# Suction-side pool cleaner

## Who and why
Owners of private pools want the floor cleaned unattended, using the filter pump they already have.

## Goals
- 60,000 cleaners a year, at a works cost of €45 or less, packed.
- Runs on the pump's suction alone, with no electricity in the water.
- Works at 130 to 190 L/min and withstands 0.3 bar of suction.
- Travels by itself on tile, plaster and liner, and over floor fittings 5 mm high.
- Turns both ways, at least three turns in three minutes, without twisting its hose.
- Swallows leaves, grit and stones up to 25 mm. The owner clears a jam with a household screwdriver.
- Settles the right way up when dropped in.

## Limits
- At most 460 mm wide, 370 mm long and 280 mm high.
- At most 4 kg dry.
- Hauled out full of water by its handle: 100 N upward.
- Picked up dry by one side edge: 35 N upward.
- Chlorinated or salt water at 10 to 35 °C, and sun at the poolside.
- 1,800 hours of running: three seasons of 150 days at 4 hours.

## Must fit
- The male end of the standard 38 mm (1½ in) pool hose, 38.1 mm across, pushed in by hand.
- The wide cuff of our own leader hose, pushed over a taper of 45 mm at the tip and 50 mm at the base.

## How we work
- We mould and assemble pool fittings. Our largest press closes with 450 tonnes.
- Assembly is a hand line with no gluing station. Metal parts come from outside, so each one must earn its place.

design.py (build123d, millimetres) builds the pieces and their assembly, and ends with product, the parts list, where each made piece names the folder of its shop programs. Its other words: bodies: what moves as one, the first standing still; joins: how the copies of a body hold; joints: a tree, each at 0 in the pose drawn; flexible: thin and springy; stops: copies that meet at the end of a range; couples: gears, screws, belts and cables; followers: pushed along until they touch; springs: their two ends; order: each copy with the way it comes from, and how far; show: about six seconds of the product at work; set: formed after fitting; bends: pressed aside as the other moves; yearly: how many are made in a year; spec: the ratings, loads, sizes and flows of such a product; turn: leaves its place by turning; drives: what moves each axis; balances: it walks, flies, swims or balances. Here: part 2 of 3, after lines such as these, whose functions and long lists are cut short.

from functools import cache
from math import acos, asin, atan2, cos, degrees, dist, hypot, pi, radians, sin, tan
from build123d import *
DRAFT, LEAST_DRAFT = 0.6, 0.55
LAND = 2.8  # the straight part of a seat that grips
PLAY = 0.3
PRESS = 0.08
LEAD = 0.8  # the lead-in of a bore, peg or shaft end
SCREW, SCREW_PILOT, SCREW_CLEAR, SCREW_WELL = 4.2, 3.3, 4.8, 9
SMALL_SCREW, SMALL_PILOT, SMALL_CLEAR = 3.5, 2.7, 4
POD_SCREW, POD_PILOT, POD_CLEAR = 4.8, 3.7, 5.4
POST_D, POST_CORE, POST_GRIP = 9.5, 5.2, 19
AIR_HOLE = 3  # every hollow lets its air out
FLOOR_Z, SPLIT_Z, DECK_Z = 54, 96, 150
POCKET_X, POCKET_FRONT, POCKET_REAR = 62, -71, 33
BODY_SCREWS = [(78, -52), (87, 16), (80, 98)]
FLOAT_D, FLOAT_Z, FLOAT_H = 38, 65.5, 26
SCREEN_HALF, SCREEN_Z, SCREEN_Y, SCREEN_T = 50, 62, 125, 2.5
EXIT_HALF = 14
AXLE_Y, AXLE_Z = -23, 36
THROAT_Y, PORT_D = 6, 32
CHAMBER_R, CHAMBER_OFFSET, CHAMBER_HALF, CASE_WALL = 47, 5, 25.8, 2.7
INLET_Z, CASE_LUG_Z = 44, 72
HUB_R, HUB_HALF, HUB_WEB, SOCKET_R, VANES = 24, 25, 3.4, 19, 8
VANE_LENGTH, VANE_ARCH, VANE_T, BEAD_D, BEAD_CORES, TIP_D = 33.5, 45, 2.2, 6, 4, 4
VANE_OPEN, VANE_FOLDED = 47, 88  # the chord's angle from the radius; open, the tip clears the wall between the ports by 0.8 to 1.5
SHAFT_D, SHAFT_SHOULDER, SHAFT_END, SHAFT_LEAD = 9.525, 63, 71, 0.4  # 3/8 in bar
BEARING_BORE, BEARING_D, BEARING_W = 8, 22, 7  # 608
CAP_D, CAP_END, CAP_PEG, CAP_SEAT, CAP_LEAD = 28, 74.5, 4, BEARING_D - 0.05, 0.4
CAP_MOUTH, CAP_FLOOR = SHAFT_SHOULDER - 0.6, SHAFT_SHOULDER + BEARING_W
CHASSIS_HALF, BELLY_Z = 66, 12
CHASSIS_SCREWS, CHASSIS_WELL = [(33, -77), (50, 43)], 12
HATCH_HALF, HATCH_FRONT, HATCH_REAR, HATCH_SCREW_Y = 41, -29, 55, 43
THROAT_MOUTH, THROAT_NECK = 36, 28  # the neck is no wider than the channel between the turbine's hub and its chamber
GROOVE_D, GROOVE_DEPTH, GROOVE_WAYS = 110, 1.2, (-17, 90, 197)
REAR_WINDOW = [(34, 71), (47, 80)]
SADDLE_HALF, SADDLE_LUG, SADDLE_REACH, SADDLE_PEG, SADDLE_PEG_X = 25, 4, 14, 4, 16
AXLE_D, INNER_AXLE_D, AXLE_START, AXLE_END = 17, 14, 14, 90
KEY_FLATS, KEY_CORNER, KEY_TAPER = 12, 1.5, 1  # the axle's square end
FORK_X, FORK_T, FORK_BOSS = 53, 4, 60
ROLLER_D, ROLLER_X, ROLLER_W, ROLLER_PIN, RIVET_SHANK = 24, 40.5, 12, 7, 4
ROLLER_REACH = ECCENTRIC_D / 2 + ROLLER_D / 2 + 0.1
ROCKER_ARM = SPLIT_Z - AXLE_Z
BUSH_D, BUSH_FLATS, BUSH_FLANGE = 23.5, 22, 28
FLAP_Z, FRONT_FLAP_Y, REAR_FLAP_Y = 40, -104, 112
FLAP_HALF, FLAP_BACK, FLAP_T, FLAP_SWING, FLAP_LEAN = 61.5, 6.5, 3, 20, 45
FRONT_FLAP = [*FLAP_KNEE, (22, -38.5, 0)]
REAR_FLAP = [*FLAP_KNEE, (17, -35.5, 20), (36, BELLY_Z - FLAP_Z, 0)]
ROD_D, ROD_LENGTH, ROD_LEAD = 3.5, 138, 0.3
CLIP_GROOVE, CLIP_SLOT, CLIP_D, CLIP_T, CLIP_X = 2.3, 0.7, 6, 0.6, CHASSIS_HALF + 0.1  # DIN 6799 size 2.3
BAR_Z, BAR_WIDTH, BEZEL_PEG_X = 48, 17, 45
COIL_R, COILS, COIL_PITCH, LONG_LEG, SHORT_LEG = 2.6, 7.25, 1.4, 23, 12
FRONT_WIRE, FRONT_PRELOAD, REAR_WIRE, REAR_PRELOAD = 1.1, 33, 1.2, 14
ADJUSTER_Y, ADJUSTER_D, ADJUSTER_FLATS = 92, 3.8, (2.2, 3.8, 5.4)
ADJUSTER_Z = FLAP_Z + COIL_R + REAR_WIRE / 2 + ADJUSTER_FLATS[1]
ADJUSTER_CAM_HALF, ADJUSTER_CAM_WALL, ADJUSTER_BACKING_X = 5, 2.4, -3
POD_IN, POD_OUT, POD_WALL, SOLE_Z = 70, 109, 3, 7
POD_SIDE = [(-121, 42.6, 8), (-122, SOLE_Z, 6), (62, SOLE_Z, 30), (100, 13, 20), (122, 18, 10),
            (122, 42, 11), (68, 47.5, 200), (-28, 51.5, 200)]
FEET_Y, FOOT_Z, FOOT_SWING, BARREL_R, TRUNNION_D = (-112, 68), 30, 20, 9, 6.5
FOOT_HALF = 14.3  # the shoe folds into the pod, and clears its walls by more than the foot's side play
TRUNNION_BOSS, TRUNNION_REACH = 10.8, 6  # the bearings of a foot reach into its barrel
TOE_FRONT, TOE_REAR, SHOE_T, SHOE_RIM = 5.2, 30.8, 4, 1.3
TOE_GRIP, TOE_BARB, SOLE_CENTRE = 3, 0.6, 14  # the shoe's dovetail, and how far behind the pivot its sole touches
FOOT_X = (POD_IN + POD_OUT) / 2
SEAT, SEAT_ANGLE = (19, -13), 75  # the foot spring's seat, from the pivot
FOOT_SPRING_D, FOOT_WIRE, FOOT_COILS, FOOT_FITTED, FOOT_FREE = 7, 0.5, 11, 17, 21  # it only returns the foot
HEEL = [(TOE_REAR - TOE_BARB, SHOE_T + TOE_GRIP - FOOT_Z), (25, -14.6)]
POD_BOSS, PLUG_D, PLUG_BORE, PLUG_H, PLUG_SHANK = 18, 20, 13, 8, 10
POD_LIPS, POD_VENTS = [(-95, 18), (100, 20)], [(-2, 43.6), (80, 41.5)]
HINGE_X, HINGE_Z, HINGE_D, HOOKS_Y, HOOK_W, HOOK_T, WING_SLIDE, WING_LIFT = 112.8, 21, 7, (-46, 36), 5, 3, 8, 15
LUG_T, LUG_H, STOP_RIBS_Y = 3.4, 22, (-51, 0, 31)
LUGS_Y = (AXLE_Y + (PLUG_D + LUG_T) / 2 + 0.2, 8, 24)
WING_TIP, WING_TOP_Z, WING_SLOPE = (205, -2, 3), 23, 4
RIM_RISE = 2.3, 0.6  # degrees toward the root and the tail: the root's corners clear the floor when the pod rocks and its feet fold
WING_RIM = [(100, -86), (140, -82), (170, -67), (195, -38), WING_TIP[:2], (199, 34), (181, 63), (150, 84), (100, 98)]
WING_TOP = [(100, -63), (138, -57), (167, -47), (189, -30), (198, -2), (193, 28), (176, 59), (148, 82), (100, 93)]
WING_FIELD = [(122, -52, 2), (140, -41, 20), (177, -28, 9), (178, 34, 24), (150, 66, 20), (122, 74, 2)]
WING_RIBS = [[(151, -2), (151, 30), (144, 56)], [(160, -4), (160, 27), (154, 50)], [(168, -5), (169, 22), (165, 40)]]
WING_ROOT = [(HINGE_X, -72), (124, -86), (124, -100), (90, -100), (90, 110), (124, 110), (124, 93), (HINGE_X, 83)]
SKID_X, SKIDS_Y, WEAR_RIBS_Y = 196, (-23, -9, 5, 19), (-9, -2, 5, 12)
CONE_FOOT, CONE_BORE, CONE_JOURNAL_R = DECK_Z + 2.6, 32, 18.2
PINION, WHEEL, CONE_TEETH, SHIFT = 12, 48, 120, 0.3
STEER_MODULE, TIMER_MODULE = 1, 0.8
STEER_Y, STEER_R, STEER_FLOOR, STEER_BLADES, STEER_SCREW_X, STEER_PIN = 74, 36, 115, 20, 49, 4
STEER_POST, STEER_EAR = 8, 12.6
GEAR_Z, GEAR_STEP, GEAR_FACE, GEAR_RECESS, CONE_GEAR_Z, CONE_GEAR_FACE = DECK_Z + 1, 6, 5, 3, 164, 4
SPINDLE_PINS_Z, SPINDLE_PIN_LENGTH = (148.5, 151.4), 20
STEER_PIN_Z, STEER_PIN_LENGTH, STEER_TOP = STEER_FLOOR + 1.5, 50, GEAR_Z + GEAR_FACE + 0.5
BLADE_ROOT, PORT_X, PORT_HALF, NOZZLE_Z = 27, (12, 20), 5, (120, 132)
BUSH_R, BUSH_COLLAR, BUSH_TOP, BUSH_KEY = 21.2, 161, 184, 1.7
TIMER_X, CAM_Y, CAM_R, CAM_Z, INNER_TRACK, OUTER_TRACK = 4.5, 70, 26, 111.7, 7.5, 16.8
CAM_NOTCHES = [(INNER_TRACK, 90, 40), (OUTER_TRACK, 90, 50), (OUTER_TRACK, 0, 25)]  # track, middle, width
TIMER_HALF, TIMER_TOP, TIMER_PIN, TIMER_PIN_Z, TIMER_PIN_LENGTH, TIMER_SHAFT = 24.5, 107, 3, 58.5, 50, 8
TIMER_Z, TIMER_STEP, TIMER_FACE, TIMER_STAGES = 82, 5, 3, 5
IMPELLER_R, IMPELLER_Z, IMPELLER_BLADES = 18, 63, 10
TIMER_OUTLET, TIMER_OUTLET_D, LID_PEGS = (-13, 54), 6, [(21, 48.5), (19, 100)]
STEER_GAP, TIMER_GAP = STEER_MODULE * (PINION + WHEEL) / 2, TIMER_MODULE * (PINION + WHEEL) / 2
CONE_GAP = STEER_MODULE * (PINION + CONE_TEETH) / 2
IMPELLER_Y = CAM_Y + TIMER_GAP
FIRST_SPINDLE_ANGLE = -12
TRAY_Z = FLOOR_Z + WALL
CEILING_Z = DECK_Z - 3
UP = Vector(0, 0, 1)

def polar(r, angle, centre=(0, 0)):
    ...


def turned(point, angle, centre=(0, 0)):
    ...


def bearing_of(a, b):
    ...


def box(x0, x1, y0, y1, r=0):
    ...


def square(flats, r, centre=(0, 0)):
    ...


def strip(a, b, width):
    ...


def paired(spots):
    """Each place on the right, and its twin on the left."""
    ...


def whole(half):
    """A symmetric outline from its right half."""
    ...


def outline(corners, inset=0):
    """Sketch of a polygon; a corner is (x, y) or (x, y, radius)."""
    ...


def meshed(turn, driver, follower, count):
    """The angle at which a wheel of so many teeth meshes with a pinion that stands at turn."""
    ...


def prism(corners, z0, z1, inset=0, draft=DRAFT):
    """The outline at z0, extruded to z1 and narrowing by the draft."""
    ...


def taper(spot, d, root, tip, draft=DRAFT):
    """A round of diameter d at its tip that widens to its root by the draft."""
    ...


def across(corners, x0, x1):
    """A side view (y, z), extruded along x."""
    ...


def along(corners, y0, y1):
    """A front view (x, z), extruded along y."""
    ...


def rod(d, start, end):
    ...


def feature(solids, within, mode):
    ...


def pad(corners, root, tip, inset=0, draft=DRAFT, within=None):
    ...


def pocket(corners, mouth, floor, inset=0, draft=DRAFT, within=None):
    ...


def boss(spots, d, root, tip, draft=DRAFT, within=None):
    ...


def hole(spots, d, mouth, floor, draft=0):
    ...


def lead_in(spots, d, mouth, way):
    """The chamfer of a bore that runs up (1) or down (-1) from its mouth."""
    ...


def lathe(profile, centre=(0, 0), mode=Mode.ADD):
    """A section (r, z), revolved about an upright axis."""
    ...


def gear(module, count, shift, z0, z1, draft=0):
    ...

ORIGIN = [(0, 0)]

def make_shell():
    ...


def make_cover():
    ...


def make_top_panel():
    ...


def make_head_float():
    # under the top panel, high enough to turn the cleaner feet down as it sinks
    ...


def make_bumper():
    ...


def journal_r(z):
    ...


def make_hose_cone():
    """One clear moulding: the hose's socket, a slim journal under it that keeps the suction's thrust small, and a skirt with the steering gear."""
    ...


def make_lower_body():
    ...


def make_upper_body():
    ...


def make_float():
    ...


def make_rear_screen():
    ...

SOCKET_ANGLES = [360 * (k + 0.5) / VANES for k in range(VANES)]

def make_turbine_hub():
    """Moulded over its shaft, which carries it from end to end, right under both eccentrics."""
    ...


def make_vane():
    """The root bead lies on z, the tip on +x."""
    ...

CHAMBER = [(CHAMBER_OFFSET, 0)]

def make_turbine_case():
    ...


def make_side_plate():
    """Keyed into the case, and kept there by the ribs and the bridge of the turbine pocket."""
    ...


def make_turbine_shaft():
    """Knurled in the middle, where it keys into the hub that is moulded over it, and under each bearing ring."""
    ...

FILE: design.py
def cap_blank():
    with BuildPart() as cap:
        boss(ORIGIN, CAP_D - 0.25, CAP_MOUTH, CAP_END)
        pad(box(-16.7, 16.7, -1.1, 1.1), CAP_MOUTH, CAP_MOUTH + 5)  # key against turning
        boss(ORIGIN, CAP_PEG - 0.1, CAP_END, CAP_END + 5)
        hole(ORIGIN, CAP_SEAT - 0.6, CAP_MOUTH, CAP_FLOOR, DRAFT)
        hole(ORIGIN, BEARING_D - 3, CAP_FLOOR, SHAFT_END + 0.8, DRAFT)
    return cap.part


def make_bearing_cap():
    """The seat of the 608 bearing is bored after moulding."""
    r = CAP_SEAT / 2
    with BuildPart() as cap:
        add(cap_blank())
        lathe([(0, CAP_MOUTH), (r + CAP_LEAD, CAP_MOUTH), (r, CAP_MOUTH + CAP_LEAD), (r, CAP_FLOOR, 0.2), (0, CAP_FLOOR)], mode=Mode.SUBTRACT)
    return cap.part


# ================================================================ chassis
CHASSIS_FRONT, CHASSIS_REAR = FRONT_FLAP_Y - FLAP_BACK, REAR_FLAP_Y + FLAP_BACK
BAR_TOP = BAR_Z + 3


def bush_section(grow):
    return box(-BUSH_D, BUSH_D, -BUSH_FLATS / 2 - grow, BUSH_FLATS / 2 + grow)


def chassis_bores(side):
    """The seat of an axle bush, with its flats, and the holes of both flap rods in one side wall."""
    x0, x1 = side * (CHASSIS_HALF - 4), side * (CHASSIS_HALF + 1)
    bore = rod(BUSH_D, (x0, AXLE_Y, AXLE_Z), (x1, AXLE_Y, AXLE_Z)) & across([(AXLE_Y + y, AXLE_Z + z) for y, z, _ in bush_section(0)], x0, x1)
    return [*bore.solids(), *[rod(ROD_D + 0.2, (x0, y, FLAP_Z), (x1, y, FLAP_Z)) for y in (FRONT_FLAP_Y, REAR_FLAP_Y)]]


def adjuster_slots():
    half = ADJUSTER_D / 2 + 0.15
    slot = [(ADJUSTER_Y - half - 0.2, FLOOR_Z + 1), (ADJUSTER_Y - half, ADJUSTER_Z - half, half - 0.15),
            (ADJUSTER_Y + half, ADJUSTER_Z - half, half - 0.15), (ADJUSTER_Y + half + 0.2, FLOOR_Z + 1)]
    return [across(slot, side * (CHASSIS_HALF - 4), side * (CHASSIS_HALF + 1)) for side in (1, -1)]


def belly_grooves():
    """Three shallow round grooves run from the throat across its cover to the edges of the belly."""
    z = BELLY_Z + GROOVE_DEPTH - GROOVE_D / 2
    return [rod(GROOVE_D, (0, THROAT_Y, z), (*polar(75, way, (0, THROAT_Y)), z)) for way in GROOVE_WAYS]


def chassis_frame():
    plan, inner = box(-CHASSIS_HALF, CHASSIS_HALF, CHASSIS_FRONT, CHASSIS_REAR), CHASSIS_HALF - 3
    floor, front_bar, rear_bar = BELLY_Z + 3, CHASSIS_FRONT + BAR_WIDTH, CHASSIS_REAR - BAR_WIDTH
    tub = [(-68, 60), (-67.5, 32, 4), (-41, floor, 10), (58, floor, 4), (66, 42, 10), (66.4, 60)]
    front_bay = [(-130, 0), (-130, BAR_Z), (front_bar + 3, BAR_Z), (front_bar + 3.2, BAR_TOP), (-71, BAR_TOP), (-70.3, 30.3, 6), (-41.9, BELLY_Z),
                 (-41.9, 0)]
    rear_bay = [(140, 0), (140, BAR_Z), (rear_bar - 1, BAR_Z), (rear_bar - 1.2, BAR_TOP), (69.4, BAR_TOP), (68.9, 41.5, 12), (60.2, BELLY_Z),
                (60.2, 0)]
    with BuildPart() as frame:
        pad(plan, BAR_TOP, BELLY_Z)
        pad(plan, BAR_TOP, FLOOR_Z)
        add(across([(-130, 60), (-130, 30), (-98, BELLY_Z, 20), (106, BELLY_Z, 20), (138, 30), (138, 60)], -70, 70), mode=Mode.INTERSECT)
        # the tub in the middle, and a bay for a flap at each end
        pocket(box(-inner, inner, -80, 80), FLOOR_Z, BELLY_Z, within=across(tub, -70, 70))
        for bay in (front_bay, rear_bay):
            pocket(box(-inner - 0.2, inner + 0.2, -135, 145), BELLY_Z, FLOOR_Z, within=across(bay, -70, 70))
        pocket(box(-inner + 0.2, inner - 0.2, -120, front_bar), FLOOR_Z, BAR_TOP, draft=0)
        window = [*REAR_WINDOW, (inner - 0.2, REAR_WINDOW[-1][1])]
        pocket(whole([*window, (inner - 0.2, 130)]), FLOOR_Z, BAR_TOP, draft=0)
        pocket(whole([*window, (inner - 0.2, rear_bar)]), BAR_TOP, BAR_Z, draft=0)
        hole(paired([(BEZEL_PEG_X, FRONT_FLAP_Y + 3), (BEZEL_PEG_X, REAR_FLAP_Y - 3)]), 4, BAR_TOP, BAR_Z)
        # abutment of the front spring
        pad(box(-10, 10, FRONT_FLAP_Y + 19, FRONT_FLAP_Y + 21.4), BAR_TOP, FLAP_Z + COIL_R + FRONT_WIRE / 2)
        add(adjuster_slots(), mode=Mode.SUBTRACT)
        # hatch of the throat cover, with its seat and screw boss
        pad(box(-HATCH_HALF - 3, HATCH_HALF + 3, HATCH_FRONT + 2, HATCH_REAR + 2), floor, floor + 2.5, draft=0)
        pocket(HATCH, BELLY_Z, floor, inset=-PLAY, draft=0)
        pocket(box(-HATCH_HALF + 3, HATCH_HALF - 3, HATCH_FRONT - PLAY, HATCH_SCREW_Y - 7, 3), floor + 2.5, floor, draft=0)
        boss([(0, HATCH_SCREW_Y)], POST_D, floor + 2.5, floor + 17)
        hole([(0, HATCH_SCREW_Y)], SCREW_PILOT, floor, floor + 15.4)
        add(belly_grooves(), mode=Mode.SUBTRACT)
        # the saddle lies on a ribbed wall with a screw boss, and two pegs pass through both its halves
        y, bed, peg_top = AXLE_Y - SADDLE_REACH, AXLE_Z - SADDLE_LUG, AXLE_Z + SADDLE_LUG
        boss([(0, y)], POST_D, floor, bed)
        pad(box(-SADDLE_PEG_X - 4, SADDLE_PEG_X + 4, y - 1.7, y + 1.7), floor, bed)
        r = SADDLE_PEG / 2
        for x, in paired([(SADDLE_PEG_X,)]):
            pad(box(x - 1.7, x + 1.7, y - 4, y + 4), floor, bed)
            lathe([(0, bed), (r, bed), (r - 0.07, peg_top - LEAD), (r - 0.6, peg_top), (0, peg_top)], (x, y))
        hole([(0, y)], SCREW_PILOT, BELLY_Z, AXLE_Z)
        # wells of the two rear screws, and the holes of all four
        boss(paired(CHASSIS_SCREWS[1:]), CHASSIS_WELL + 5.5, floor, FLOOR_Z)
        hole(paired(CHASSIS_SCREWS[1:]), CHASSIS_WELL, BELLY_Z, BAR_TOP, DRAFT)
        hole(paired(CHASSIS_SCREWS), SCREW_CLEAR, FLOOR_Z, BAR_TOP, DRAFT)
    return frame.part


def make_chassis():
    with BuildPart() as chassis:
        add(chassis_frame())
        add(chassis_bores(1) + chassis_bores(-1), mode=Mode.SUBTRACT)
    return chassis.part


HATCH = box(-HATCH_HALF, HATCH_HALF, HATCH_FRONT, HATCH_REAR, 4)
HATCH_SCREW_Z = BELLY_Z + GROOVE_DEPTH + 0.1


def make_throat_cover():
    top, centre, mouth, neck = BELLY_Z + 3, (0, THROAT_Y), THROAT_MOUTH / 2, THROAT_NECK / 2
    channels = whole([(0, -6), (38, -17.5), (38, 6), (11, 15), (11, 38)])
    funnel = lambda lift: Solid.make_cone(35.5, 12, 7, Plane((0, THROAT_Y - 1, BELLY_Z + lift)))
    with BuildPart() as cover:
        pad(HATCH, top, BELLY_Z)
        pad(channels, top, top + 8, inset=-2.6, draft=3, within=funnel(3) & prism(box(-37.5, 37.5, -28, 35.5), top, top + 8))
        lathe([(0, top), (mouth + 2.8, top), (mouth + 2.6, top + 4), (neck + 3.6, 29), (neck + 3.4, INLET_Z - PLAY), (0, INLET_Z - PLAY)], centre)
        # three shallow channels lead the water to the throat
        pocket(channels, BELLY_Z, top + 8, draft=3, within=funnel(0) & prism(box(-35, 35, -25.5, 33), BELLY_Z, top + 8))
        add(belly_grooves(), mode=Mode.SUBTRACT)
        lathe([(0, BELLY_Z), (mouth + 0.1, BELLY_Z), (mouth, top + 2.5), (neck + 0.2, 28, 10), (neck, INLET_Z), (0, INLET_Z)], centre, Mode.SUBTRACT)
        for x, y in paired([(31, 27)]):
            pad(box(x - 3.5, x + 3.5, y - 8, y + 8, 3.4), BELLY_Z, BELLY_Z - 1, draft=30)  # finger grips
        for x, in paired([(22,)]):
            pad(box(x - 5, x + 5, HATCH_FRONT - 3, HATCH_FRONT + 3), top, top + 2.4)  # lips that hook over the chassis floor
        hole([(0, HATCH_SCREW_Y)], SCREW_WELL, BELLY_Z, HATCH_SCREW_Z, DRAFT)
        hole([(0, HATCH_SCREW_Y)], SCREW_CLEAR, BELLY_Z, top, DRAFT)
    return cover.part


def make_bezel():
    """End cap of the chassis, drawn from the flap's rod; its apron is the flap's outer stop."""
    half, top = CHASSIS_HALF - 3.5, BAR_TOP - FLAP_Z
    with BuildPart() as bezel:
        pad(box(-half, half, -FLAP_BACK - 2.6, BAR_WIDTH - FLAP_BACK - PLAY), top, top + 2.8)
        pad(box(-half, half, -FLAP_BACK - 2.6, -FLAP_BACK + 0.1), top, -8)
        boss(paired([(BEZEL_PEG_X, 3)]), 4 + PRESS, top, top - 3, 0)
    return bezel.part


def flap_plate(line):
    """Drawn from its rod with +y toward the throat, then leant so that it draws along z."""
    lean = Rot(FLAP_LEAN, 0, 0)
    ways = [bearing_of(a, b) for a, b in zip(line, line[1:])]

    def lining(thick):
        return [(*polar(thick / cos(radians((go - come) / 2)), (come + go) / 2 + 90, corner), max(corner[2] - thick, 0))
                for corner, come, go in zip(line, ways[:1] + ways, ways + ways[-1:])]

    side_view, knee = lambda thick: line + lining(thick)[::-1], lining(1)[1]
    coil = (COILS * COIL_PITCH + REAR_WIRE) / 2 + 0.6
    stop_v = (BAR_Z - FLAP_Z - 10 * sin(radians(FLAP_SWING))) / cos(radians(FLAP_SWING))
    ear = [(1 - FLAP_BACK, -0.8), (0.3, 4.7, 3), (10, stop_v), polar(18, ways[1], knee), knee]
    backing = lambda thick: lean * across(side_view(thick), -70, 70) - lean * across(side_view(1), -80, 80)
    with BuildPart() as flap:
        add(lean * across(side_view(FLAP_T), -FLAP_HALF, FLAP_HALF))
        for side in (1, -1):
            pad(box(side * (FLAP_HALF - 4.2), side * (FLAP_HALF - 0.6), -30, 60), -30, 20, within=lean * across(ear, -70, 70))
            pad(strip((side * 50, 12), (-side * 50, 29), 2.4), -35, 0, within=backing(FLAP_T + 2.5))  # cross ribs
            pad(box(side * coil, side * (coil + 2.4), -3, 4), -15, 0, within=backing(FLAP_T + 1.6))  # keep the spring in the middle
    return flap.part


def flap_bores(side):
    return rod(ROD_D + PLAY, (side * (FLAP_HALF - 5), 0, 0), (side * (FLAP_HALF + 1), 0, 0))


def flap(line):
    with BuildPart() as piece:
        add(flap_plate(line))
        add([flap_bores(1), flap_bores(-1)], mode=Mode.SUBTRACT)
    return piece.part


def make_front_flap():
    return flap(FRONT_FLAP)


def make_rear_flap():
    return flap(REAR_FLAP)


def make_flap_rod():
    r, end, groove = ROD_D / 2, ROD_LENGTH / 2, CLIP_GROOVE / 2
    half = [(0, end), (r - ROD_LEAD, end), (r, end - ROD_LEAD), (r, CLIP_X + CLIP_SLOT), (groove, CLIP_X + CLIP_SLOT), (groove, CLIP_X), (r, CLIP_X)]
    with BuildPart() as pin:
        lathe(half + [(x, -z) for x, z in reversed(half)])
    return pin.part


def short_leg_angle(wire):
    """The short leg leans outward until its tip lies on the flap."""
    return degrees(asin((FLAP_BACK - FLAP_T - COIL_R - wire / 2) / SHORT_LEG))


def flap_spring(wire):
    """Torsion spring along z: the long leg points to +x, the short one to -y."""
    wrap, steps = 360 * COILS - short_leg_angle(wire), round(8 * COILS)
    at = lambda k: Vector(*polar(COIL_R, 90 + wrap * k / steps), COILS * COIL_PITCH * (k / steps - 0.5))
    way = lambda k: Vector(*polar(2 * pi * COIL_R, 180 + wrap * k / steps), COIL_PITCH if 0 < k < steps else 0).normalized()
    coils = [Edge.make_spline([at(k), at(k + 1), at(k + 2)], tangents=[way(k), way(k + 2)], scale=False) for k in range(0, steps, 2)]
    path = Wire([Edge.make_line(at(0) - way(0) * LONG_LEG, at(0)), *coils, Edge.make_line(at(steps), at(steps) + way(steps) * SHORT_LEG)])
    with BuildPart() as spring:
        with BuildSketch(Plane(path @ 0, z_dir=path % 0)):
            Circle(wire / 2)
        sweep(path=path)
    return spring.part


def make_front_flap_spring():
    return flap_spring(FRONT_WIRE)


def make_rear_flap_spring():
    return flap_spring(REAR_WIRE)


def make_flap_adjuster():
    """A spindle along x with a thumb wheel. The rear spring's leg lies on a flat of its cam, which has three heights."""
    end, cam_x = CHASSIS_HALF - 0.2, COILS * COIL_PITCH / 2
    low, middle, high = ADJUSTER_FLATS
    half_cam = [(0.05 - high, 2.1), (1 - high, middle), (low - 0.05, middle)]
    cam = [(-high, 0), *half_cam, (low, 0), *[(y, -z) for y, z in reversed(half_cam)]]
    wheel = [polar(6.3, 60 * k) for k in range(6)]
    with BuildPart() as spindle:
        add(rod(ADJUSTER_D, (-end, 0, 0), (end, 0, 0)))
        for way in (1, -1):
            for side in (1, -1):
                pad(box(side * (end - 5.4), side * (end - 3.4), -8, 8), 0, way * 8, within=rod(9, (-70, 0, 0), (70, 0, 0)))
            pad(box(cam_x - ADJUSTER_CAM_HALF, cam_x + ADJUSTER_CAM_HALF, -8, 8), 0, way * 8, within=across(cam, -70, 70))
            pad(box(-24, -20.5, -8, 8), 0, way * 8, within=across(wheel, -70, 70))
        # the cam is wider than the leg can wander with the flap, and is cored from its spare flat
        core = box(cam_x - ADJUSTER_CAM_HALF, cam_x + ADJUSTER_CAM_HALF, -high, low, ADJUSTER_CAM_WALL + 0.6)
        pocket(core, middle, ADJUSTER_CAM_WALL - middle, inset=ADJUSTER_CAM_WALL)
    return spindle.part


# ================================================================ rockers, drawn along their axle
ROLLERS = [(-ROLLER_REACH, ROCKER_ARM), (ROLLER_REACH, ROCKER_ARM)]


def make_a_frame():
    fork = whole([(0, 30, 7), (ROLLER_REACH - 7, ROCKER_ARM - 14, 10), (ROLLER_REACH - 6, ROCKER_ARM), (ROLLER_REACH + 6, ROCKER_ARM),
                  (ROLLER_REACH + 6.5, ROCKER_ARM - 18, 20), (10.5, -12.5, 11), (0, -12.5)])
    face, shoulder, nose = FORK_X + FORK_T, POD_IN - PLAY, AXLE_END - LEAD
    with BuildPart() as frame:
        pad(fork, FORK_X, face)
        boss(ROLLERS, 12.6, FORK_X, FORK_BOSS)
        # three ribs stiffen the fork and run against the end of the bush
        for end in [(0, -12), *[(x, y - 6) for x, y in ROLLERS]]:
            pad(strip((0, 0), end, 2.8), face, FORK_BOSS - PLAY)
        boss(ORIGIN, INNER_AXLE_D, FORK_X, AXLE_START, LEAST_DRAFT)
        boss(ORIGIN, AXLE_D - 0.2, face, shoulder, LEAST_DRAFT)
        # the tapered square that the pod's screw draws tight into its socket
        pad(square(KEY_FLATS, KEY_CORNER), shoulder, nose, draft=KEY_TAPER)
        pad(square(KEY_FLATS, KEY_CORNER), nose, AXLE_END, inset=(nose - shoulder) * tan(radians(KEY_TAPER)), draft=30)
        hole(ORIGIN, INNER_AXLE_D - 5.8, AXLE_START, shoulder, LEAST_DRAFT)
        hole(ORIGIN, POD_PILOT, AXLE_END, shoulder, LEAST_DRAFT)
        hole(ROLLERS, RIVET_SHANK + 0.1, FORK_X, FORK_BOSS)
    return frame.part


def make_roller():
    r, bore, w = ROLLER_D / 2, ROLLER_PIN / 2 + 0.12, ROLLER_W / 2
    half = [(r - 0.06, w - 0.5), (r - 0.6, w), (r - 2.4, w), (r - 2.6, 1.3), (bore + 2.4, 1.3), (bore + 2.2, w), (bore, w)]
    with BuildPart() as roller:
        lathe([(r, 0), *half, *[(x, -z) for x, z in reversed(half)]])
    return roller.part


def make_axle_bush():
    with BuildPart() as bush:
        boss(ORIGIN, BUSH_FLANGE, CHASSIS_HALF, POD_IN - 0.5)
        pad(bush_section(PRESS / 2), CHASSIS_HALF, FORK_BOSS, draft=0, within=taper((0, 0), BUSH_D + PRESS, CHASSIS_HALF, FORK_BOSS, 0))
        hole(ORIGIN, AXLE_D + 0.25, POD_IN, FORK_BOSS)
    return bush.part


def saddle_trough():
    return rod(INNER_AXLE_D + 0.5, (-SADDLE_HALF - 1, 0, 0), (SADDLE_HALF + 1, 0, 0))


def make_saddle():
    """One half of the middle bearing; a second one, turned over, is its cap."""
    with BuildPart() as saddle:
        pad(box(-SADDLE_HALF, SADDLE_HALF, -10, 10), 0, 10, within=rod(INNER_AXLE_D + 5.4, (-30, 0, 0), (30, 0, 0)))
        pad(whole([(SADDLE_PEG_X + 5.5, -SADDLE_REACH - 5.5, 5), (SADDLE_PEG_X + 7, -4)]), 0, SADDLE_LUG)
        add(saddle_trough(), mode=Mode.SUBTRACT)
        hole([(0, -SADDLE_REACH)], SCREW_CLEAR - 0.3, SADDLE_LUG, 0, DRAFT)
        hole(paired([(SADDLE_PEG_X, -SADDLE_REACH)]), SADDLE_PEG + 0.05, SADDLE_LUG, 0, DRAFT)
    return saddle.part

# ================================================================ pods, drawn in side view: x runs to the tail, y up, z outward
POD_RIM, POD_FACE = POD_IN + POD_WALL, POD_OUT - POD_WALL
PIVOTS = [(y, FOOT_Z) for y in FEET_Y]
POD_AXLE = [(AXLE_Y, AXLE_Z)]
SPRING_TOP = polar(FOOT_FITTED, SEAT_ANGLE, SEAT)


def at_pivot(points, pivot, angle=0):
    return [turned(p, angle, pivot) for p in points]


def hook_windows():
    """Behind each hook the wall has a window, through which the eye is formed."""
    r = HINGE_D / 2 + 0.15
    eye = [(POD_FACE - 1, HINGE_Z - r - 0.1), (HINGE_X + r, HINGE_Z - r, r - 0.1), (HINGE_X + r, HINGE_Z + r, r - 0.1),
           (POD_FACE - 1, HINGE_Z + r + 0.1)]
    return [across([(z, x, *r) for x, z, *r in eye], y - HOOK_W / 2 - 0.1, y + HOOK_W / 2 + 0.1) for y in HOOKS_Y]


def foot_bearings(outside, inside):
    """A boss on the wall for each trunnion."""
    end = inside + TRUNNION_REACH * (1 if inside > outside else -1)
    boss(PIVOTS, TRUNNION_BOSS, inside, end)
    hole(PIVOTS, TRUNNION_D + 0.2, end, outside, LEAST_DRAFT)


def make_right_pod():
    front, rear = PIVOTS
    with BuildPart() as pod:
        pad(POD_SIDE, POD_FACE, POD_OUT)
        pad(POD_SIDE, POD_FACE, POD_RIM)
        pocket(POD_SIDE, POD_RIM, POD_FACE, inset=2.7)
        # a bay for each foot, open to the floor; the front one is open at the nose too
        pocket([(-130, 0), (front[0] + 42, 0), (front[0] + 42, 30), (front[0] + 0.1, 30), (front[0] + 0.1, 55), (-130, 55)], POD_RIM, POD_FACE,
               inset=-0.2)
        pocket(box(rear[0] - 11, rear[0] + 42, 0, 30), POD_RIM, POD_FACE)
        inside = prism(POD_SIDE, POD_FACE, POD_RIM, 1.2)
        for y in (front[0] + 43.5, rear[0] - 12.5, rear[0] + 43.5):
            pad(box(y - 1.5, y + 1.5, 0, 55), POD_FACE, POD_RIM, within=inside)
        pad(box(rear[0] + 0.1, rear[0] + 3, FOOT_Z + BARREL_R + 1, 55), POD_FACE, POD_RIM, within=inside)
        for pivot in PIVOTS:
            # seat of the foot spring, and the foot's rear stop
            left, right = (polar(6.5, SEAT_ANGLE + side, SPRING_TOP) for side in (90, -90))
            shelf = [left, right, polar(2.6, SEAT_ANGLE, right), polar(2.6, SEAT_ANGLE, left)]
            pad(at_pivot(shelf, pivot), POD_FACE, POD_RIM, inset=-0.15)
            pad(at_pivot(strip(polar(1, SEAT_ANGLE, SPRING_TOP), polar(20, SEAT_ANGLE, SPRING_TOP), 2.6), pivot), POD_FACE, POD_RIM, within=inside)
            for end, side in ((left, -90), (right, 90)):
                cheek = polar(1.2, SEAT_ANGLE + side, end)
                pad(at_pivot(strip(polar(1, SEAT_ANGLE, cheek), polar(-2.5, SEAT_ANGLE, cheek), 2.4), pivot), POD_FACE, POD_RIM)
            heel = polar(2.1, bearing_of(*HEEL) - 90, ((HEEL[0][0] + HEEL[1][0]) / 2, (HEEL[0][1] + HEEL[1][1]) / 2))
            stop = turned(heel, FOOT_SWING, pivot)
            boss([stop], 3.7, POD_FACE, POD_RIM)
            pad(strip(stop, (pivot[0] + 43.5, stop[1]), 3), POD_FACE, POD_RIM)
            pad(at_pivot(strip(polar(-2.5, SEAT_ANGLE, SPRING_TOP), polar(1, SEAT_ANGLE, SPRING_TOP), 2.4), pivot), POD_FACE,
                FOOT_X + FOOT_SPRING_D / 2 + PLAY)
        foot_bearings(POD_OUT, POD_FACE)
        # square socket of the axle, and the well of the screw
        key = square(KEY_FLATS, KEY_CORNER, POD_AXLE[0])
        pad(square(POD_BOSS, 5.5, POD_AXLE[0]), POD_FACE, POD_IN, inset=-0.4)
        pocket(key, POD_IN - PLAY, AXLE_END, inset=PRESS / 2, draft=KEY_TAPER)
        pocket(key, POD_IN, POD_IN + LEAD + 0.2, inset=-0.4, draft=30)
        hole(POD_AXLE, POD_CLEAR, AXLE_END, AXLE_END + 3)
        hole(POD_AXLE, PLUG_BORE - 0.4, POD_OUT - LAND, AXLE_END + 3, LEAST_DRAFT)
        hole(POD_AXLE, PLUG_BORE, POD_OUT, POD_OUT - LAND)
        # sole flange, hooks and studs for the wing
        flange = Solid.extrude(Plane.XZ * outline([(-64, POD_FACE), (62, POD_FACE), (62, 125, 17), (-64, 125, 17)]), (0, 20, 0))
        pad(box(-70, 70, SOLE_Z, SOLE_Z + 3), POD_FACE, 126, within=flange)
        r = HINGE_D / 2 + HOOK_T
        hook = [(HINGE_Z - r - 0.2, POD_OUT), (HINGE_Z - r, HINGE_X + r, r - 0.3), (HINGE_Z + r, HINGE_X + r, r - 0.3), (HINGE_Z + r + 0.2, POD_OUT)]
        for y in HOOKS_Y:
            pad(box(y - HOOK_W / 2, y + HOOK_W / 2, HINGE_Z - r - 1, HINGE_Z + r + 1), POD_OUT, HINGE_X + r + 1, within=across(hook, y - 5, y + 5))
        add(hook_windows(), mode=Mode.SUBTRACT)
        boss([(y, HINGE_Z + r) for y in (HOOKS_Y[0] - 11, HOOKS_Y[1] + 22)], 4.2, POD_OUT, HINGE_X + 0.7)
    return pod.part


def make_left_pod():
    with BuildPart() as pod:
        add(make_right_pod().mirror(Plane.XY))
    return pod.part


def make_right_pod_plate():
    front, rear = PIVOTS
    with BuildPart() as plate:
        pad(POD_SIDE, POD_RIM, POD_IN, inset=0.35)
        # a tongue along the middle cell locates it for welding
        cell = box(front[0] + 45.2, rear[0] - 14.2, 0, 55)
        pad(POD_SIDE, POD_RIM, POD_RIM + 2.5, inset=2.9, within=prism(cell, POD_RIM, POD_RIM + 3))
        pocket(POD_SIDE, POD_RIM + 2.5, POD_RIM, inset=4.7, within=prism(cell, POD_RIM, POD_RIM + 3, 1.8, 0))
        pocket(square(POD_BOSS, 5.5, POD_AXLE[0]), POD_RIM + 3, POD_IN, inset=-0.35)
        # a lip each side of the bush closes the gap to the chassis against the suction, and holes let the air out
        for end in POD_LIPS:
            pad(strip(polar(BUSH_FLANGE / 2 + 0.8, bearing_of(POD_AXLE[0], end), POD_AXLE[0]), end, 2.4), POD_IN, CHASSIS_HALF + 0.8)
        hole(POD_VENTS, AIR_HOLE, POD_IN, POD_RIM, DRAFT)
        for pivot in PIVOTS:
            pad(at_pivot(strip(polar(-2.6, SEAT_ANGLE, SPRING_TOP), polar(-0.3, SEAT_ANGLE, SPRING_TOP), 4), pivot), POD_RIM,
                FOOT_X - FOOT_SPRING_D / 2 - PLAY)
        foot_bearings(POD_IN, POD_RIM)
    return plate.part


def make_left_pod_plate():
    with BuildPart() as plate:
        add(make_right_pod_plate().mirror(Plane.XY))
    return plate.part


def make_pod_plug():
    # a soft plug, which grips its well with two raised rings; its head stands in the way of the wing's first lug
    r, top, tip = PLUG_BORE / 2, POD_OUT + PLUG_H, POD_OUT - PLUG_SHANK
    rings = [(r + out, POD_OUT - deep) for out, deep in ((0.2, 1.8), (-0.1, 3.6), (0.17, 5.4))]
    with BuildPart() as plug:
        lathe([(0, top), (PLUG_D / 2 - 0.1, top, 1.2), (PLUG_D / 2, POD_OUT), (r - 0.1, POD_OUT), *rings, (r - 0.5, tip),
               (r - 2.4, tip), (r - 2.6, top - 2.5), (0, top - 2.5)])
    return plug.part


TOE = [(TOE_FRONT + TOE_BARB, SHOE_T + TOE_GRIP), (TOE_FRONT, SHOE_T), (TOE_REAR, SHOE_T), (TOE_REAR - TOE_BARB, SHOE_T + TOE_GRIP)]


def make_foot():
    """Drawn from its pivot. The leg leans toward the tail; the lug on the barrel is its front stop."""
    toe, back = [(y, z - FOOT_Z) for y, z in TOE], [HEEL[1], polar(6, SEAT_ANGLE + 90, SEAT), (7.5, 1), (-7.9, -4)]
    leg, core = toe + back, [(toe[0][0] + 2, toe[1][1]), (toe[2][0] + 1.2, toe[2][1]), *back]
    with BuildPart() as foot:
        for side in (1, -1):
            end = side * FOOT_HALF
            boss(ORIGIN, 2 * BARREL_R - 0.3, 0, end)
            pad(leg, 0, end)
            pad(box(-3, 0.1, 6, BARREL_R + 3), 0, end)
            pocket(core, end, side * 1.4, inset=2.4)
            hole(ORIGIN, 2 * BARREL_R - 5, end, side * 1.4, DRAFT)
            boss(ORIGIN, TRUNNION_D - 0.1, side * 1.4, side * (POD_OUT - FOOT_X - 0.2), LEAST_DRAFT)
            boss(ORIGIN, TRUNNION_D + 2.2, side * 1.4, side * (POD_FACE - TRUNNION_REACH - FOOT_X - PLAY))
            hole(ORIGIN, 3, side * (POD_OUT - FOOT_X), side * 1.4, LEAST_DRAFT)
        add(rod(4, (*polar(-1, SEAT_ANGLE, SEAT), 0), (*polar(3, SEAT_ANGLE, SEAT), 0)))  # peg of the spring
    return foot.part


def make_shoe():
    """The front of the sole is an arc: the loaded foot rolls back on it, and its lever stays the same all through the stride."""
    top, turn = SHOE_T + TOE_GRIP, FOOT_SWING + 6
    corner = (SOLE_CENTRE - FOOT_Z * tan(radians(turn / 2)), 0)
    sole = [(40, 0), (40, top), (-6, top), polar(12, 180 - turn, corner), (*corner, FOOT_Z)]
    with BuildPart() as shoe:
        pad(box(-FOOT_HALF, FOOT_HALF, TOE_FRONT, TOE_REAR, 0.1), top, 0, inset=-SHOE_RIM, draft=1, within=across(sole, -20, 20))
        add(across(TOE, -FOOT_HALF, FOOT_HALF), mode=Mode.SUBTRACT)
    return shoe.part


def make_foot_spring():
    with BuildPart() as spring:
        lathe(box(FOOT_SPRING_D / 2 - FOOT_WIRE, FOOT_SPRING_D / 2, 0, FOOT_FITTED))
    return spring.part


# ================================================================ wings, drawn in place
WING_PLANE = Plane((HINGE_X, 0, WING_TOP_Z), x_dir=(cos(radians(WING_SLOPE)), 0, -sin(radians(WING_SLOPE))),
                   z_dir=(sin(radians(WING_SLOPE)), 0, cos(radians(WING_SLOPE))))
RIM_PLANE = Plane(WING_TIP, z_dir=(tan(radians(RIM_RISE[0])), -tan(radians(RIM_RISE[1])), 1))


def rim_height(x, y):
    return WING_TIP[2] + (WING_TIP[0] - x) * tan(radians(RIM_RISE[0])) + (y - WING_TIP[1]) * tan(radians(RIM_RISE[1]))


def wing_height(x):
    return WING_TOP_Z - (x - HINGE_X) * tan(radians(WING_SLOPE))


@cache
def wing_form(wall):
    """The wing's outer form, or the room under it."""
    def section(points, inset, height):
        rim = Edge.make_spline([(x, y, 0) for x, y in points], parameters=list(range(len(points))))
        points = [rim @ (k / 12) + UP.cross(rim % (k / 12)) * inset for k in range(13)]
        points = [Vector(p.X, p.Y, height(p.X, p.Y)) for p in points]
        return Wire([Edge.make_spline(points, parameters=list(range(13))), Edge.make_line(points[-1], points[0])])

    return Solid.make_loft([section(WING_RIM, wall * 1.3, lambda x, y: rim_height(x, y) - wall / 10),
                            section(WING_TOP, wall * 0.6, lambda x, y: wing_height(x) - wall)], ruled=True)


def make_right_wing():
    root = HINGE_X
    on_top = lambda points: [(x - HINGE_X, *rest) for x, *rest in points]
    with BuildPart() as wing:
        add(wing_form(0))
        fillet(wing.edges().filter_by(GeomType.LINE, reverse=True).filter_by(lambda e: e.length > 200).sort_by(Axis.Z)[-1], 3)
        add(wing_form(3), mode=Mode.SUBTRACT)
        # raised field with three ribs
        add(WING_PLANE * prism(on_top(WING_FIELD), -0.5, 0.8, draft=25))
        for rib in WING_RIBS:
            extrude(WING_PLANE * Pos(-HINGE_X, 0, 0.5) * wing_rib(rib), 1, dir=WING_PLANE.z_dir)
        # skids under the tip, and wear ribs on its edge
        for y in SKIDS_Y:
            x = SKID_X + 2.5 - (y + 2) ** 2 / 110
            feature([taper((x, y), 7, 18, 2, 1) - taper((x, y), 3.6, 2, 18, 1)], wing_form(1.5), Mode.ADD)
        split(bisect_by=RIM_PLANE)
        for y in WEAR_RIBS_Y:
            x = SKID_X + 4 - y ** 2 / 150
            pad(box(x - 2.5, x, y - 1.2, y + 1.2), 9, 15.6, draft=3)
        # the root is a bead, cored from below and bared as a pin at each hook
        pocket(WING_ROOT, 30, 0, draft=0)
        add(rod(HINGE_D, (root, HOOKS_Y[0] - 14, HINGE_Z), (root, 80, HINGE_Z)))
        for y in HOOKS_Y:
            pocket(box(root - HINGE_D, root + HINGE_D / 2 + HOOK_T + 0.7, y - HOOK_W / 2 - PLAY, y + HOOK_W / 2 + WING_SLIDE), 30, 10, draft=0)
            add(rod(HINGE_D, (root, y - HOOK_W / 2 - 1, HINGE_Z), (root, y + HOOK_W / 2 + 1, HINGE_Z)))
        pocket(box(root - 1.3, root + 1.3, HOOKS_Y[0] - 11.5, 77.5), HINGE_Z - HINGE_D / 2 - 1, HINGE_Z, draft=1)
        # ribs stop it going down and lugs going up; the first lug lies behind the pod's plug, and keeps it on its hooks
        rib = [(100, 11.5), (root + 2, 11.5), (root + 16, 20), (root + 16, 22), (100, 22)]
        for y in STOP_RIBS_Y:
            pad(box(POD_OUT + 0.1, root + 16, y - 1.3, y + 1.3), HINGE_Z, 11, within=along(rib, y - 5, y + 5))
        nose = turned((POD_OUT - HINGE_X, LUG_H), -WING_LIFT, (HINGE_X, HINGE_Z))
        lug = [(POD_OUT + 0.4, HINGE_Z), nose, (nose[0] + 3, nose[1]), (root + 11, HINGE_Z)]
        for y in LUGS_Y:
            pad(box(100, 130, y - LUG_T / 2, y + LUG_T / 2), HINGE_Z, HINGE_Z + LUG_H + 2, within=along(lug, y - 5, y + 5))
    return wing.part


def wing_rib(points):
    with BuildSketch() as rib:
        SlotArc(Edge.make_three_point_arc(*points), 1.6)
    return rib.sketch


def make_left_wing():
    with BuildPart() as wing:
        add(make_right_wing().mirror(Plane.YZ))
    return wing.part


# ================================================================ steering
STEER_AT, CONE_AT = (0, STEER_Y), (0, THROAT_Y)
FIRST_SPINDLE = polar(STEER_GAP, FIRST_SPINDLE_ANGLE, STEER_AT)
SPAN = dist(FIRST_SPINDLE, CONE_AT)
SPINDLES_APART = degrees(acos((SPAN ** 2 + CONE_GAP ** 2 - STEER_GAP ** 2) / (2 * SPAN * CONE_GAP)))
SPINDLES = [FIRST_SPINDLE, polar(CONE_GAP, bearing_of(CONE_AT, FIRST_SPINDLE) - SPINDLES_APART, CONE_AT)]
TIMER_PINS = [(0, IMPELLER_Y), (0, CAM_Y)]
TIMER_PLAN = box(-TIMER_HALF, TIMER_HALF, CAM_Y - TIMER_HALF, IMPELLER_Y + TIMER_HALF, 8)
PORTS = [box(side * PORT_X[0], side * PORT_X[1], CAM_Y - PORT_HALF, CAM_Y + PORT_HALF) for side in (1, -1)]


def sector(inner, outer, middle, width):
    return [polar(r, middle + side * width / 2) for r, side in ((inner, -1), (outer, -1), (outer, 0), (outer, 1), (inner, 1))]


def make_cone_bush():
    """A long sleeve for the hose's side pull, with a lip at its foot for the suction's thrust."""
    bore, lip, flange = lambda z: journal_r(z) + 0.15, CONE_FOOT - 0.1, BUSH_COLLAR + 2
    with BuildPart() as bush:
        lathe([(CONE_BORE / 2 - 0.05, DECK_Z), (CONE_BORE / 2, lip), (bore(lip), lip), (bore(BUSH_TOP - 1), BUSH_TOP - 1),
               (bore(BUSH_TOP) + 0.6, BUSH_TOP), (BUSH_R - 0.25, BUSH_TOP), (BUSH_R, flange), (BUSH_R + 3, flange), (BUSH_R + 3.05, BUSH_COLLAR),
               (BUSH_R + 0.155, BUSH_COLLAR), (BUSH_R + 0.05, DECK_Z + LEAD), (BUSH_R - 0.4, DECK_Z)])
        pad(box(0.2 - BUSH_KEY, BUSH_KEY - 0.2, -BUSH_R - 2.8, -BUSH_R + 0.5), BUSH_COLLAR, BUSH_COLLAR - 3.6)  # key against turning
    return bush.part


def make_spindle_gear():
    with BuildPart() as spindle:
        gear(STEER_MODULE, WHEEL, -SHIFT, 0, GEAR_FACE)
        gear(STEER_MODULE, PINION, SHIFT, GEAR_FACE, 2 * GEAR_STEP)
        hole(ORIGIN, 39, 0, GEAR_RECESS, 4)  # the boss of its pin rises into this recess
        hole(ORIGIN, STEER_PIN + 0.1, 0, 2 * GEAR_STEP, LEAST_DRAFT)
    return spindle.part


def make_steering_turbine():
    top, foot = CEILING_Z - 0.8, STEER_FLOOR + 4
    with BuildPart() as wheel:
        boss(ORIGIN, 2 * STEER_R, top - 2.4, top)
        boss(ORIGIN, 15, top, top + 2.8)
        gear(STEER_MODULE, PINION, SHIFT, top + 2.8, STEER_TOP)
        boss(ORIGIN, 8.6, top - 2.4, foot + 5)
        with PolarLocations(0, STEER_BLADES):
            pad(box(BLADE_ROOT, STEER_R - 0.3, -1, 1), top - 2.4, foot)
        for end in (foot, GEAR_Z + 2 * GEAR_FACE):
            hole(ORIGIN, STEER_PIN + 0.2, end, top - 2.4, LEAST_DRAFT)
    return wheel.part


def steering_ports():
    """Each port runs up through the floor into its nozzle."""
    return [prism(port, STEER_FLOOR, NOZZLE_Z[1]) for port in PORTS]


def make_steering_case():
    """Two nozzles stand inside the ring of blades and aim at the tail: the right jet turns the wheel one way, the left the other."""
    front, r, floor = POCKET_REAR + 3.6, STEER_R + 4.6, STEER_FLOOR + 3
    ears = paired([(STEER_SCREW_X, STEER_Y)])
    with BuildPart() as case:
        pad([(-r, front), (r, front), (r, STEER_Y + r, r - 0.1), (-r, STEER_Y + r, r - 0.1)], floor, STEER_FLOOR, inset=-0.2)
        ear = STEER_EAR / 2 + 0.3
        pad(box(-STEER_SCREW_X - ear, STEER_SCREW_X + ear, STEER_Y - ear, STEER_Y + ear, ear - 0.1), floor, STEER_FLOOR)
        # a cup on each ear centres the case on a post of the upper body
        boss(ears, STEER_EAR, floor, floor + 3)
        hole(ears, STEER_POST + 0.1, floor + 3, floor, DRAFT)
        lead_in(ears, STEER_POST + 0.1, floor + 3, -1)
        boss([STEER_AT], 2 * r - 0.6, floor, CEILING_Z, within=prism(box(-50, 50, front, 130), floor, CEILING_Z))
        hole([STEER_AT], 2 * STEER_R + 2.6, CEILING_Z, floor, DRAFT)
        pocket(box(-EXIT_HALF, EXIT_HALF, front - 2, front + 10), CEILING_Z, floor)
        boss([STEER_AT], 9, floor, floor + 5.7)
        hole([STEER_AT], STEER_PIN - 0.05, floor + 5.7, STEER_PIN_Z)
        for side, port in zip((1, -1), PORTS):
            pad(port, floor, NOZZLE_Z[1] + 2.2, inset=-2.3)
            mouth = box(side * (PORT_X[0] + 0.5), side * (PORT_X[1] - 0.5), CAM_Y + PORT_HALF - 0.6, CAM_Y + PORT_HALF + 4)
            pocket(mouth, NOZZLE_Z[1] + 2.2, NOZZLE_Z[0])
        add(steering_ports(), mode=Mode.SUBTRACT)
        hole(ears, SMALL_CLEAR, floor, STEER_FLOOR, DRAFT)
    return case.part


def timer_inlet():
    return across(box(IMPELLER_Y + 9, IMPELLER_Y + 17, IMPELLER_Z + 4, IMPELLER_Z + 12, 2), TIMER_HALF - 4, TIMER_HALF + 1)


def timer_box():
    floor = TRAY_Z + 2.5
    with BuildPart() as case:
        pad(TIMER_PLAN, TRAY_Z, TIMER_TOP)
        pocket(TIMER_PLAN, TIMER_TOP, floor, inset=2.4)
        # a wall leads the water round the impeller, and lets it out on the left to the drain, which sets the pace
        pad(box(-12, TIMER_HALF - 1.5, CAM_Y + 2.2, CAM_Y + 4.6), floor, TIMER_Z - 1)
        boss(TIMER_PINS[:1], 8, floor, IMPELLER_Z)
        boss(TIMER_PINS[1:], 7.5, floor, TIMER_Z - 0.1)
        hole(TIMER_PINS, TIMER_PIN - 0.05, TIMER_Z, TIMER_PIN_Z)
        hole([TIMER_OUTLET], TIMER_OUTLET_D, floor, TRAY_Z, DRAFT)
    return case.part


def make_timer_case():
    with BuildPart() as case:
        add(timer_box())
        add(timer_inlet(), mode=Mode.SUBTRACT)
    return case.part


def make_timer_lid():
    """It lifts off for cleaning; in the cleaner its pegs lie under the steering case, which keeps the whole timer shut and seated."""
    neck = (TIMER_TOP - TRAY_Z) * tan(radians(DRAFT))
    with BuildPart() as lid:
        pad(TIMER_PLAN, TIMER_TOP - 3, TIMER_TOP + 2.5, inset=-1.6)
        pocket(TIMER_PLAN, TIMER_TOP - 3, TIMER_TOP, inset=neck - 0.2)
        boss(paired(LID_PEGS), 3.8, TIMER_TOP + 2.5, STEER_FLOOR - 0.2)
        boss(TIMER_PINS[:1], 7, TIMER_TOP + 2.5, CAM_Z - 1)
        hole(TIMER_PINS[:1], TIMER_PIN + 0.15, TIMER_TOP, TIMER_PIN_Z + TIMER_PIN_LENGTH + PLAY)
        hole(TIMER_PINS[1:], TIMER_SHAFT + PLAY, TIMER_TOP, TIMER_TOP + 2.5)
    return lid.part


def make_timer_impeller():
    top = TIMER_Z - 1
    with BuildPart() as impeller:
        boss(ORIGIN, 2 * IMPELLER_R, top - 2, top)
        gear(TIMER_MODULE, PINION, SHIFT, top, TIMER_Z + TIMER_STEP - 0.2)
        boss(ORIGIN, 7, top - 2, IMPELLER_Z + 0.1)
        with PolarLocations(0, IMPELLER_BLADES):
            pad(box(7, IMPELLER_R - 0.3, -0.8, 0.8), top - 2, IMPELLER_Z - 1)
        for end in (IMPELLER_Z, TIMER_TOP):
            hole(ORIGIN, TIMER_PIN + 0.2, end, top - 2, LEAST_DRAFT)
    return impeller.part


def make_timer_gear():
    with BuildPart() as stage:
        gear(TIMER_MODULE, WHEEL, -SHIFT, 0, TIMER_FACE)
        gear(TIMER_MODULE, PINION, SHIFT, TIMER_FACE, 2 * TIMER_STEP - 0.2)
        hole(ORIGIN, TIMER_PIN + 0.15, 2 * TIMER_STEP, 0, LEAST_DRAFT)
    return stage.part


def cam_key(grow=0):
    """The flats that drive the cam; the steering case's floor keeps it on."""
    return box(-2.8 - grow, 2.8 + grow, -10, 10)


def make_timer_output_gear():
    base, neck = TIMER_Z + (TIMER_STAGES - 1) * TIMER_STEP, TIMER_TOP + 2.8
    with BuildPart() as output:
        gear(TIMER_MODULE, WHEEL, -SHIFT, base, base + TIMER_FACE)
        boss(ORIGIN, TIMER_SHAFT + 3, base + TIMER_FACE, TIMER_TOP - PLAY)
        boss(ORIGIN, TIMER_SHAFT - 0.05, TIMER_TOP - PLAY, neck)
        pad(cam_key(), neck, CAM_Z + 3, draft=0, within=taper((0, 0), TIMER_SHAFT - 0.5, neck, CAM_Z + 3, 0))
        hole(ORIGIN, TIMER_PIN + 0.15, CAM_Z + 3, base, LEAST_DRAFT)
    return output.part


def make_steering_cam():
    neck = TIMER_TOP + 2.8
    with BuildPart() as cam:
        boss(ORIGIN, 2 * CAM_R, CAM_Z, CAM_Z + 3)
        for track, middle, width in CAM_NOTCHES:
            pocket(sector(track, CAM_R + 3, middle, width), CAM_Z + 3, CAM_Z)
        boss(ORIGIN, TIMER_SHAFT + 4, CAM_Z, neck)
        pocket(cam_key(-PRESS / 2), CAM_Z + 3, neck, draft=0, within=taper((0, 0), TIMER_SHAFT - 0.5 - PRESS, neck, CAM_Z + 3, 0))
    return cam.part


# ================================================================ bought parts
def tapping_screw(d, length):
    head, high = round(1.9 * d, 1), 0.83 * d
    with BuildPart() as screw:
        lathe([(0, -length), (0.1 * d, -length), (d / 2, 0.8 * d - length), (d / 2, 0), (head / 2, 0), (head / 2, 0.58 * high),
               (0.32 * head, high), (0, high)])
        with PolarLocations(0, 2, angular_range=180):
            pocket(box(-0.25 * head, 0.25 * head, -0.1 * d, 0.1 * d), high, 0.45 * high, draft=0)
    return screw.part


def make_pod_screw():
    with BuildPart() as screw:
        lathe([(0, -22), (0.5, -22), (POD_SCREW / 2, -18), (POD_SCREW / 2, 0), (5.2, 0), (5.2, 0.9), (0, 0.9)])
        pad([polar(4 / cos(radians(30)), 60 * k) for k in range(6)], 0.9, 4.3, draft=0)
    return screw.part


def make_roller_rivet():
    neck, r, shank = ROLLER_X - PLAY, ROLLER_PIN / 2, RIVET_SHANK / 2
    with BuildPart() as rivet:
        lathe([(0, neck - 1.5), (5.5, neck - 1.5, 0.8), (5.5, neck), (r, neck), (r, FORK_X), (shank, FORK_X), (shank, FORK_BOSS),
               (shank + 1.3, FORK_BOSS), (shank + 1.3, FORK_BOSS + 1.2, 0.8), (0, FORK_BOSS + 1.2)])
    return rivet.part


def make_washer():
    with BuildPart() as washer:
        lathe(box(2.15, 4.5, 0, 0.8))
    return washer.part


def make_flap_clip():
    with BuildPart() as clip:
        lathe(box(CLIP_GROOVE / 2, CLIP_D / 2, 0, CLIP_T))
        pocket(box(0, CLIP_D, -0.97, 0.97), CLIP_T, 0, draft=0)
    return clip.part


def dowel(d, length):
    with BuildPart() as pin:
        lathe([(0, 0), (0.4 * d, 0), (d / 2, 0.1 * d), (d / 2, length - 0.1 * d), (0.4 * d, length), (0, length)])
    return pin.part


def bearing_ring(inner, outer):
    with BuildPart() as race:
        lathe(box(inner / 2, outer / 2, 0, BEARING_W))
    return race.part


# ================================================================ where everything stands
SIDEWAYS = Plane.YZ.location  # a piece drawn in side view: its x runs to the tail, its y up, its z to the right
OVER = Rot(180, 0, 0)
SIDES = (Location(), Rot(0, 0, 180))
ROTOR, AXLE = Pos(0, AXLE_Y, SPLIT_Z), Pos(0, AXLE_Y, AXLE_Z)
FLAPS = (Pos(0, FRONT_FLAP_Y, FLAP_Z), Pos(0, REAR_FLAP_Y, FLAP_Z) * Rot(0, 0, 180))
FEET = [Pos(side * FOOT_X, y, FOOT_Z) for side in (1, -1) for y in FEET_Y]
TIMER = Pos(TIMER_X, 0, 0)


def vane_angle(socket):
    """The vane in this socket stands on its open stop, or as far as the chamber's wall folds it."""
    root = polar(SOCKET_R, socket)
    span, room = dist(root, CHAMBER[0]), CHAMBER_R - TIP_D / 2 - 0.05
    fold = degrees(acos((room ** 2 - span ** 2 - VANE_LENGTH ** 2) / (2 * span * VANE_LENGTH)))
    return max((socket - bearing_of(CHAMBER[0], root) + fold) % 360, VANE_OPEN)


def train(centres, counts):
    """The angles at which the gears of a train mesh, from its first pinion on."""
    angles = [0]
    for driver, follower, count in zip(centres, centres[1:], counts):
        angles.append(meshed(angles[-1], driver, follower, count))
    return angles


STEER_TURNS = train([STEER_AT, *SPINDLES, CONE_AT], [WHEEL, WHEEL, CONE_TEETH])
TIMER_AXES = [(TIMER_X, TIMER_PINS[k % 2][1]) for k in range(TIMER_STAGES + 1)]
TIMER_TURNS = train(TIMER_AXES, [WHEEL] * TIMER_STAGES)
CAM_TURN = TIMER_TURNS[-1] % (360 / WHEEL)

if __name__ == "__main__":
    vane, roller, rivet, a_frame, bush, saddle = make_vane(), make_roller(), make_roller_rivet(), make_a_frame(), make_axle_bush(), make_saddle()
    cap, foot, shoe, foot_spring, plug, bezel = make_bearing_cap(), make_foot(), make_shoe(), make_foot_spring(), make_pod_plug(), make_bezel()
    flap_rod, buoy, spindle, stage = make_flap_rod(), make_float(), make_spindle_gear(), make_timer_gear()
    spindle_pin, timer_pin, clip = dowel(STEER_PIN, SPINDLE_PIN_LENGTH), dowel(TIMER_PIN, TIMER_PIN_LENGTH), make_flap_clip()
    inner_ring, outer_ring, pod_screw = bearing_ring(BEARING_BORE, 12.5), bearing_ring(13, BEARING_D), make_pod_screw()
    screw, long_screw, small_screw = tapping_screw(SCREW, 16), tapping_screw(SCREW, 50), tapping_screw(SMALL_SCREW, 13)
    assembly = Compound(children=[
        Location() * make_shell(),  # Shell-1
        Location() * make_cover(),  # Cover-1
        Location() * make_top_panel(),  # Top panel-1
        Location() * make_head_float(),  # Head float-1
        Location() * make_bumper(),  # Bumper-1
        Location() * make_upper_body(),  # Upper body-1
        Location() * make_lower_body(),  # Lower body-1
        *[Pos(x, y, FLOAT_Z) * buoy for x, y in paired(BODY_SCREWS[1:])],  # Float
        Pos(0, SCREEN_Y, (SPLIT_Z + SCREEN_Z - 0.2) / 2) * Rot(90, 0, 0) * make_rear_screen(),  # Rear screen-1
        ROTOR * SIDEWAYS * make_turbine_case(),  # Turbine case-1
        ROTOR * SIDEWAYS * make_side_plate(),  # Side plate-1
        ROTOR * SIDEWAYS * make_turbine_hub(),  # Turbine hub-1
        ROTOR * SIDEWAYS * make_turbine_shaft(),  # Turbine shaft-1
        *[ROTOR * SIDEWAYS * Pos(*polar(SOCKET_R, a)) * Rot(0, 0, a - vane_angle(a)) * vane for a in SOCKET_ANGLES],  # Vane

        *[ROTOR * side * SIDEWAYS * Pos(0, 0, SHAFT_SHOULDER) * inner_ring for side in SIDES],  # Bearing inner ring
        *[ROTOR * side * SIDEWAYS * Pos(0, 0, SHAFT_SHOULDER) * outer_ring for side in SIDES],  # Bearing outer ring
        *[ROTOR * side * SIDEWAYS * cap for side in SIDES],  # Bearing cap
        Pos(*CONE_AT) * Rot(0, 0, STEER_TURNS[3]) * make_hose_cone(),  # Hose cone-1
        Pos(*CONE_AT) * make_cone_bush(),  # Cone bush-1
        *[Pos(*SPINDLES[k], GEAR_Z + k * GEAR_STEP) * Rot(0, 0, STEER_TURNS[k + 1]) * spindle for k in range(2)],  # Spindle gear
        *[Pos(*spot, z) * spindle_pin for spot, z in zip(SPINDLES, SPINDLE_PINS_Z)],  # Spindle pin
        Pos(*STEER_AT) * make_steering_turbine(),  # Steering turbine-1
        Location() * make_steering_case(),  # Steering case-1
        Pos(*STEER_AT, STEER_PIN_Z) * dowel(STEER_PIN, STEER_PIN_LENGTH),  # Steering pin-1
        TIMER * make_timer_case(),  # Timer case-1
        TIMER * make_timer_lid(),  # Timer lid-1
        *[TIMER * Pos(*spot, TIMER_PIN_Z) * timer_pin for spot in TIMER_PINS],  # Timer pin
        Pos(*TIMER_AXES[0]) * make_timer_impeller(),  # Timer impeller-1
        *[Pos(*TIMER_AXES[k + 1], TIMER_Z + k * TIMER_STEP) * Rot(0, 0, TIMER_TURNS[k + 1]) * stage for k in range(TIMER_STAGES - 1)],  # Timer gear
        Pos(*TIMER_AXES[-1]) * Rot(0, 0, CAM_TURN) * make_timer_output_gear(),  # Timer output gear-1
        Pos(*TIMER_AXES[-1]) * Rot(0, 0, CAM_TURN) * make_steering_cam(),  # Steering cam-1
        Location() * make_chassis(),  # Chassis-1
        Location() * make_throat_cover(),  # Throat cover-1
        *[place * bezel for place in FLAPS],  # Bezel
        FLAPS[0] * Rot(-FLAP_LEAN, 0, 0) * make_front_flap(),  # Front flap-1
        FLAPS[1] * Rot(-FLAP_LEAN, 0, 0) * make_rear_flap(),  # Rear flap-1
        *[place * SIDEWAYS * flap_rod for place in FLAPS],  # Flap rod
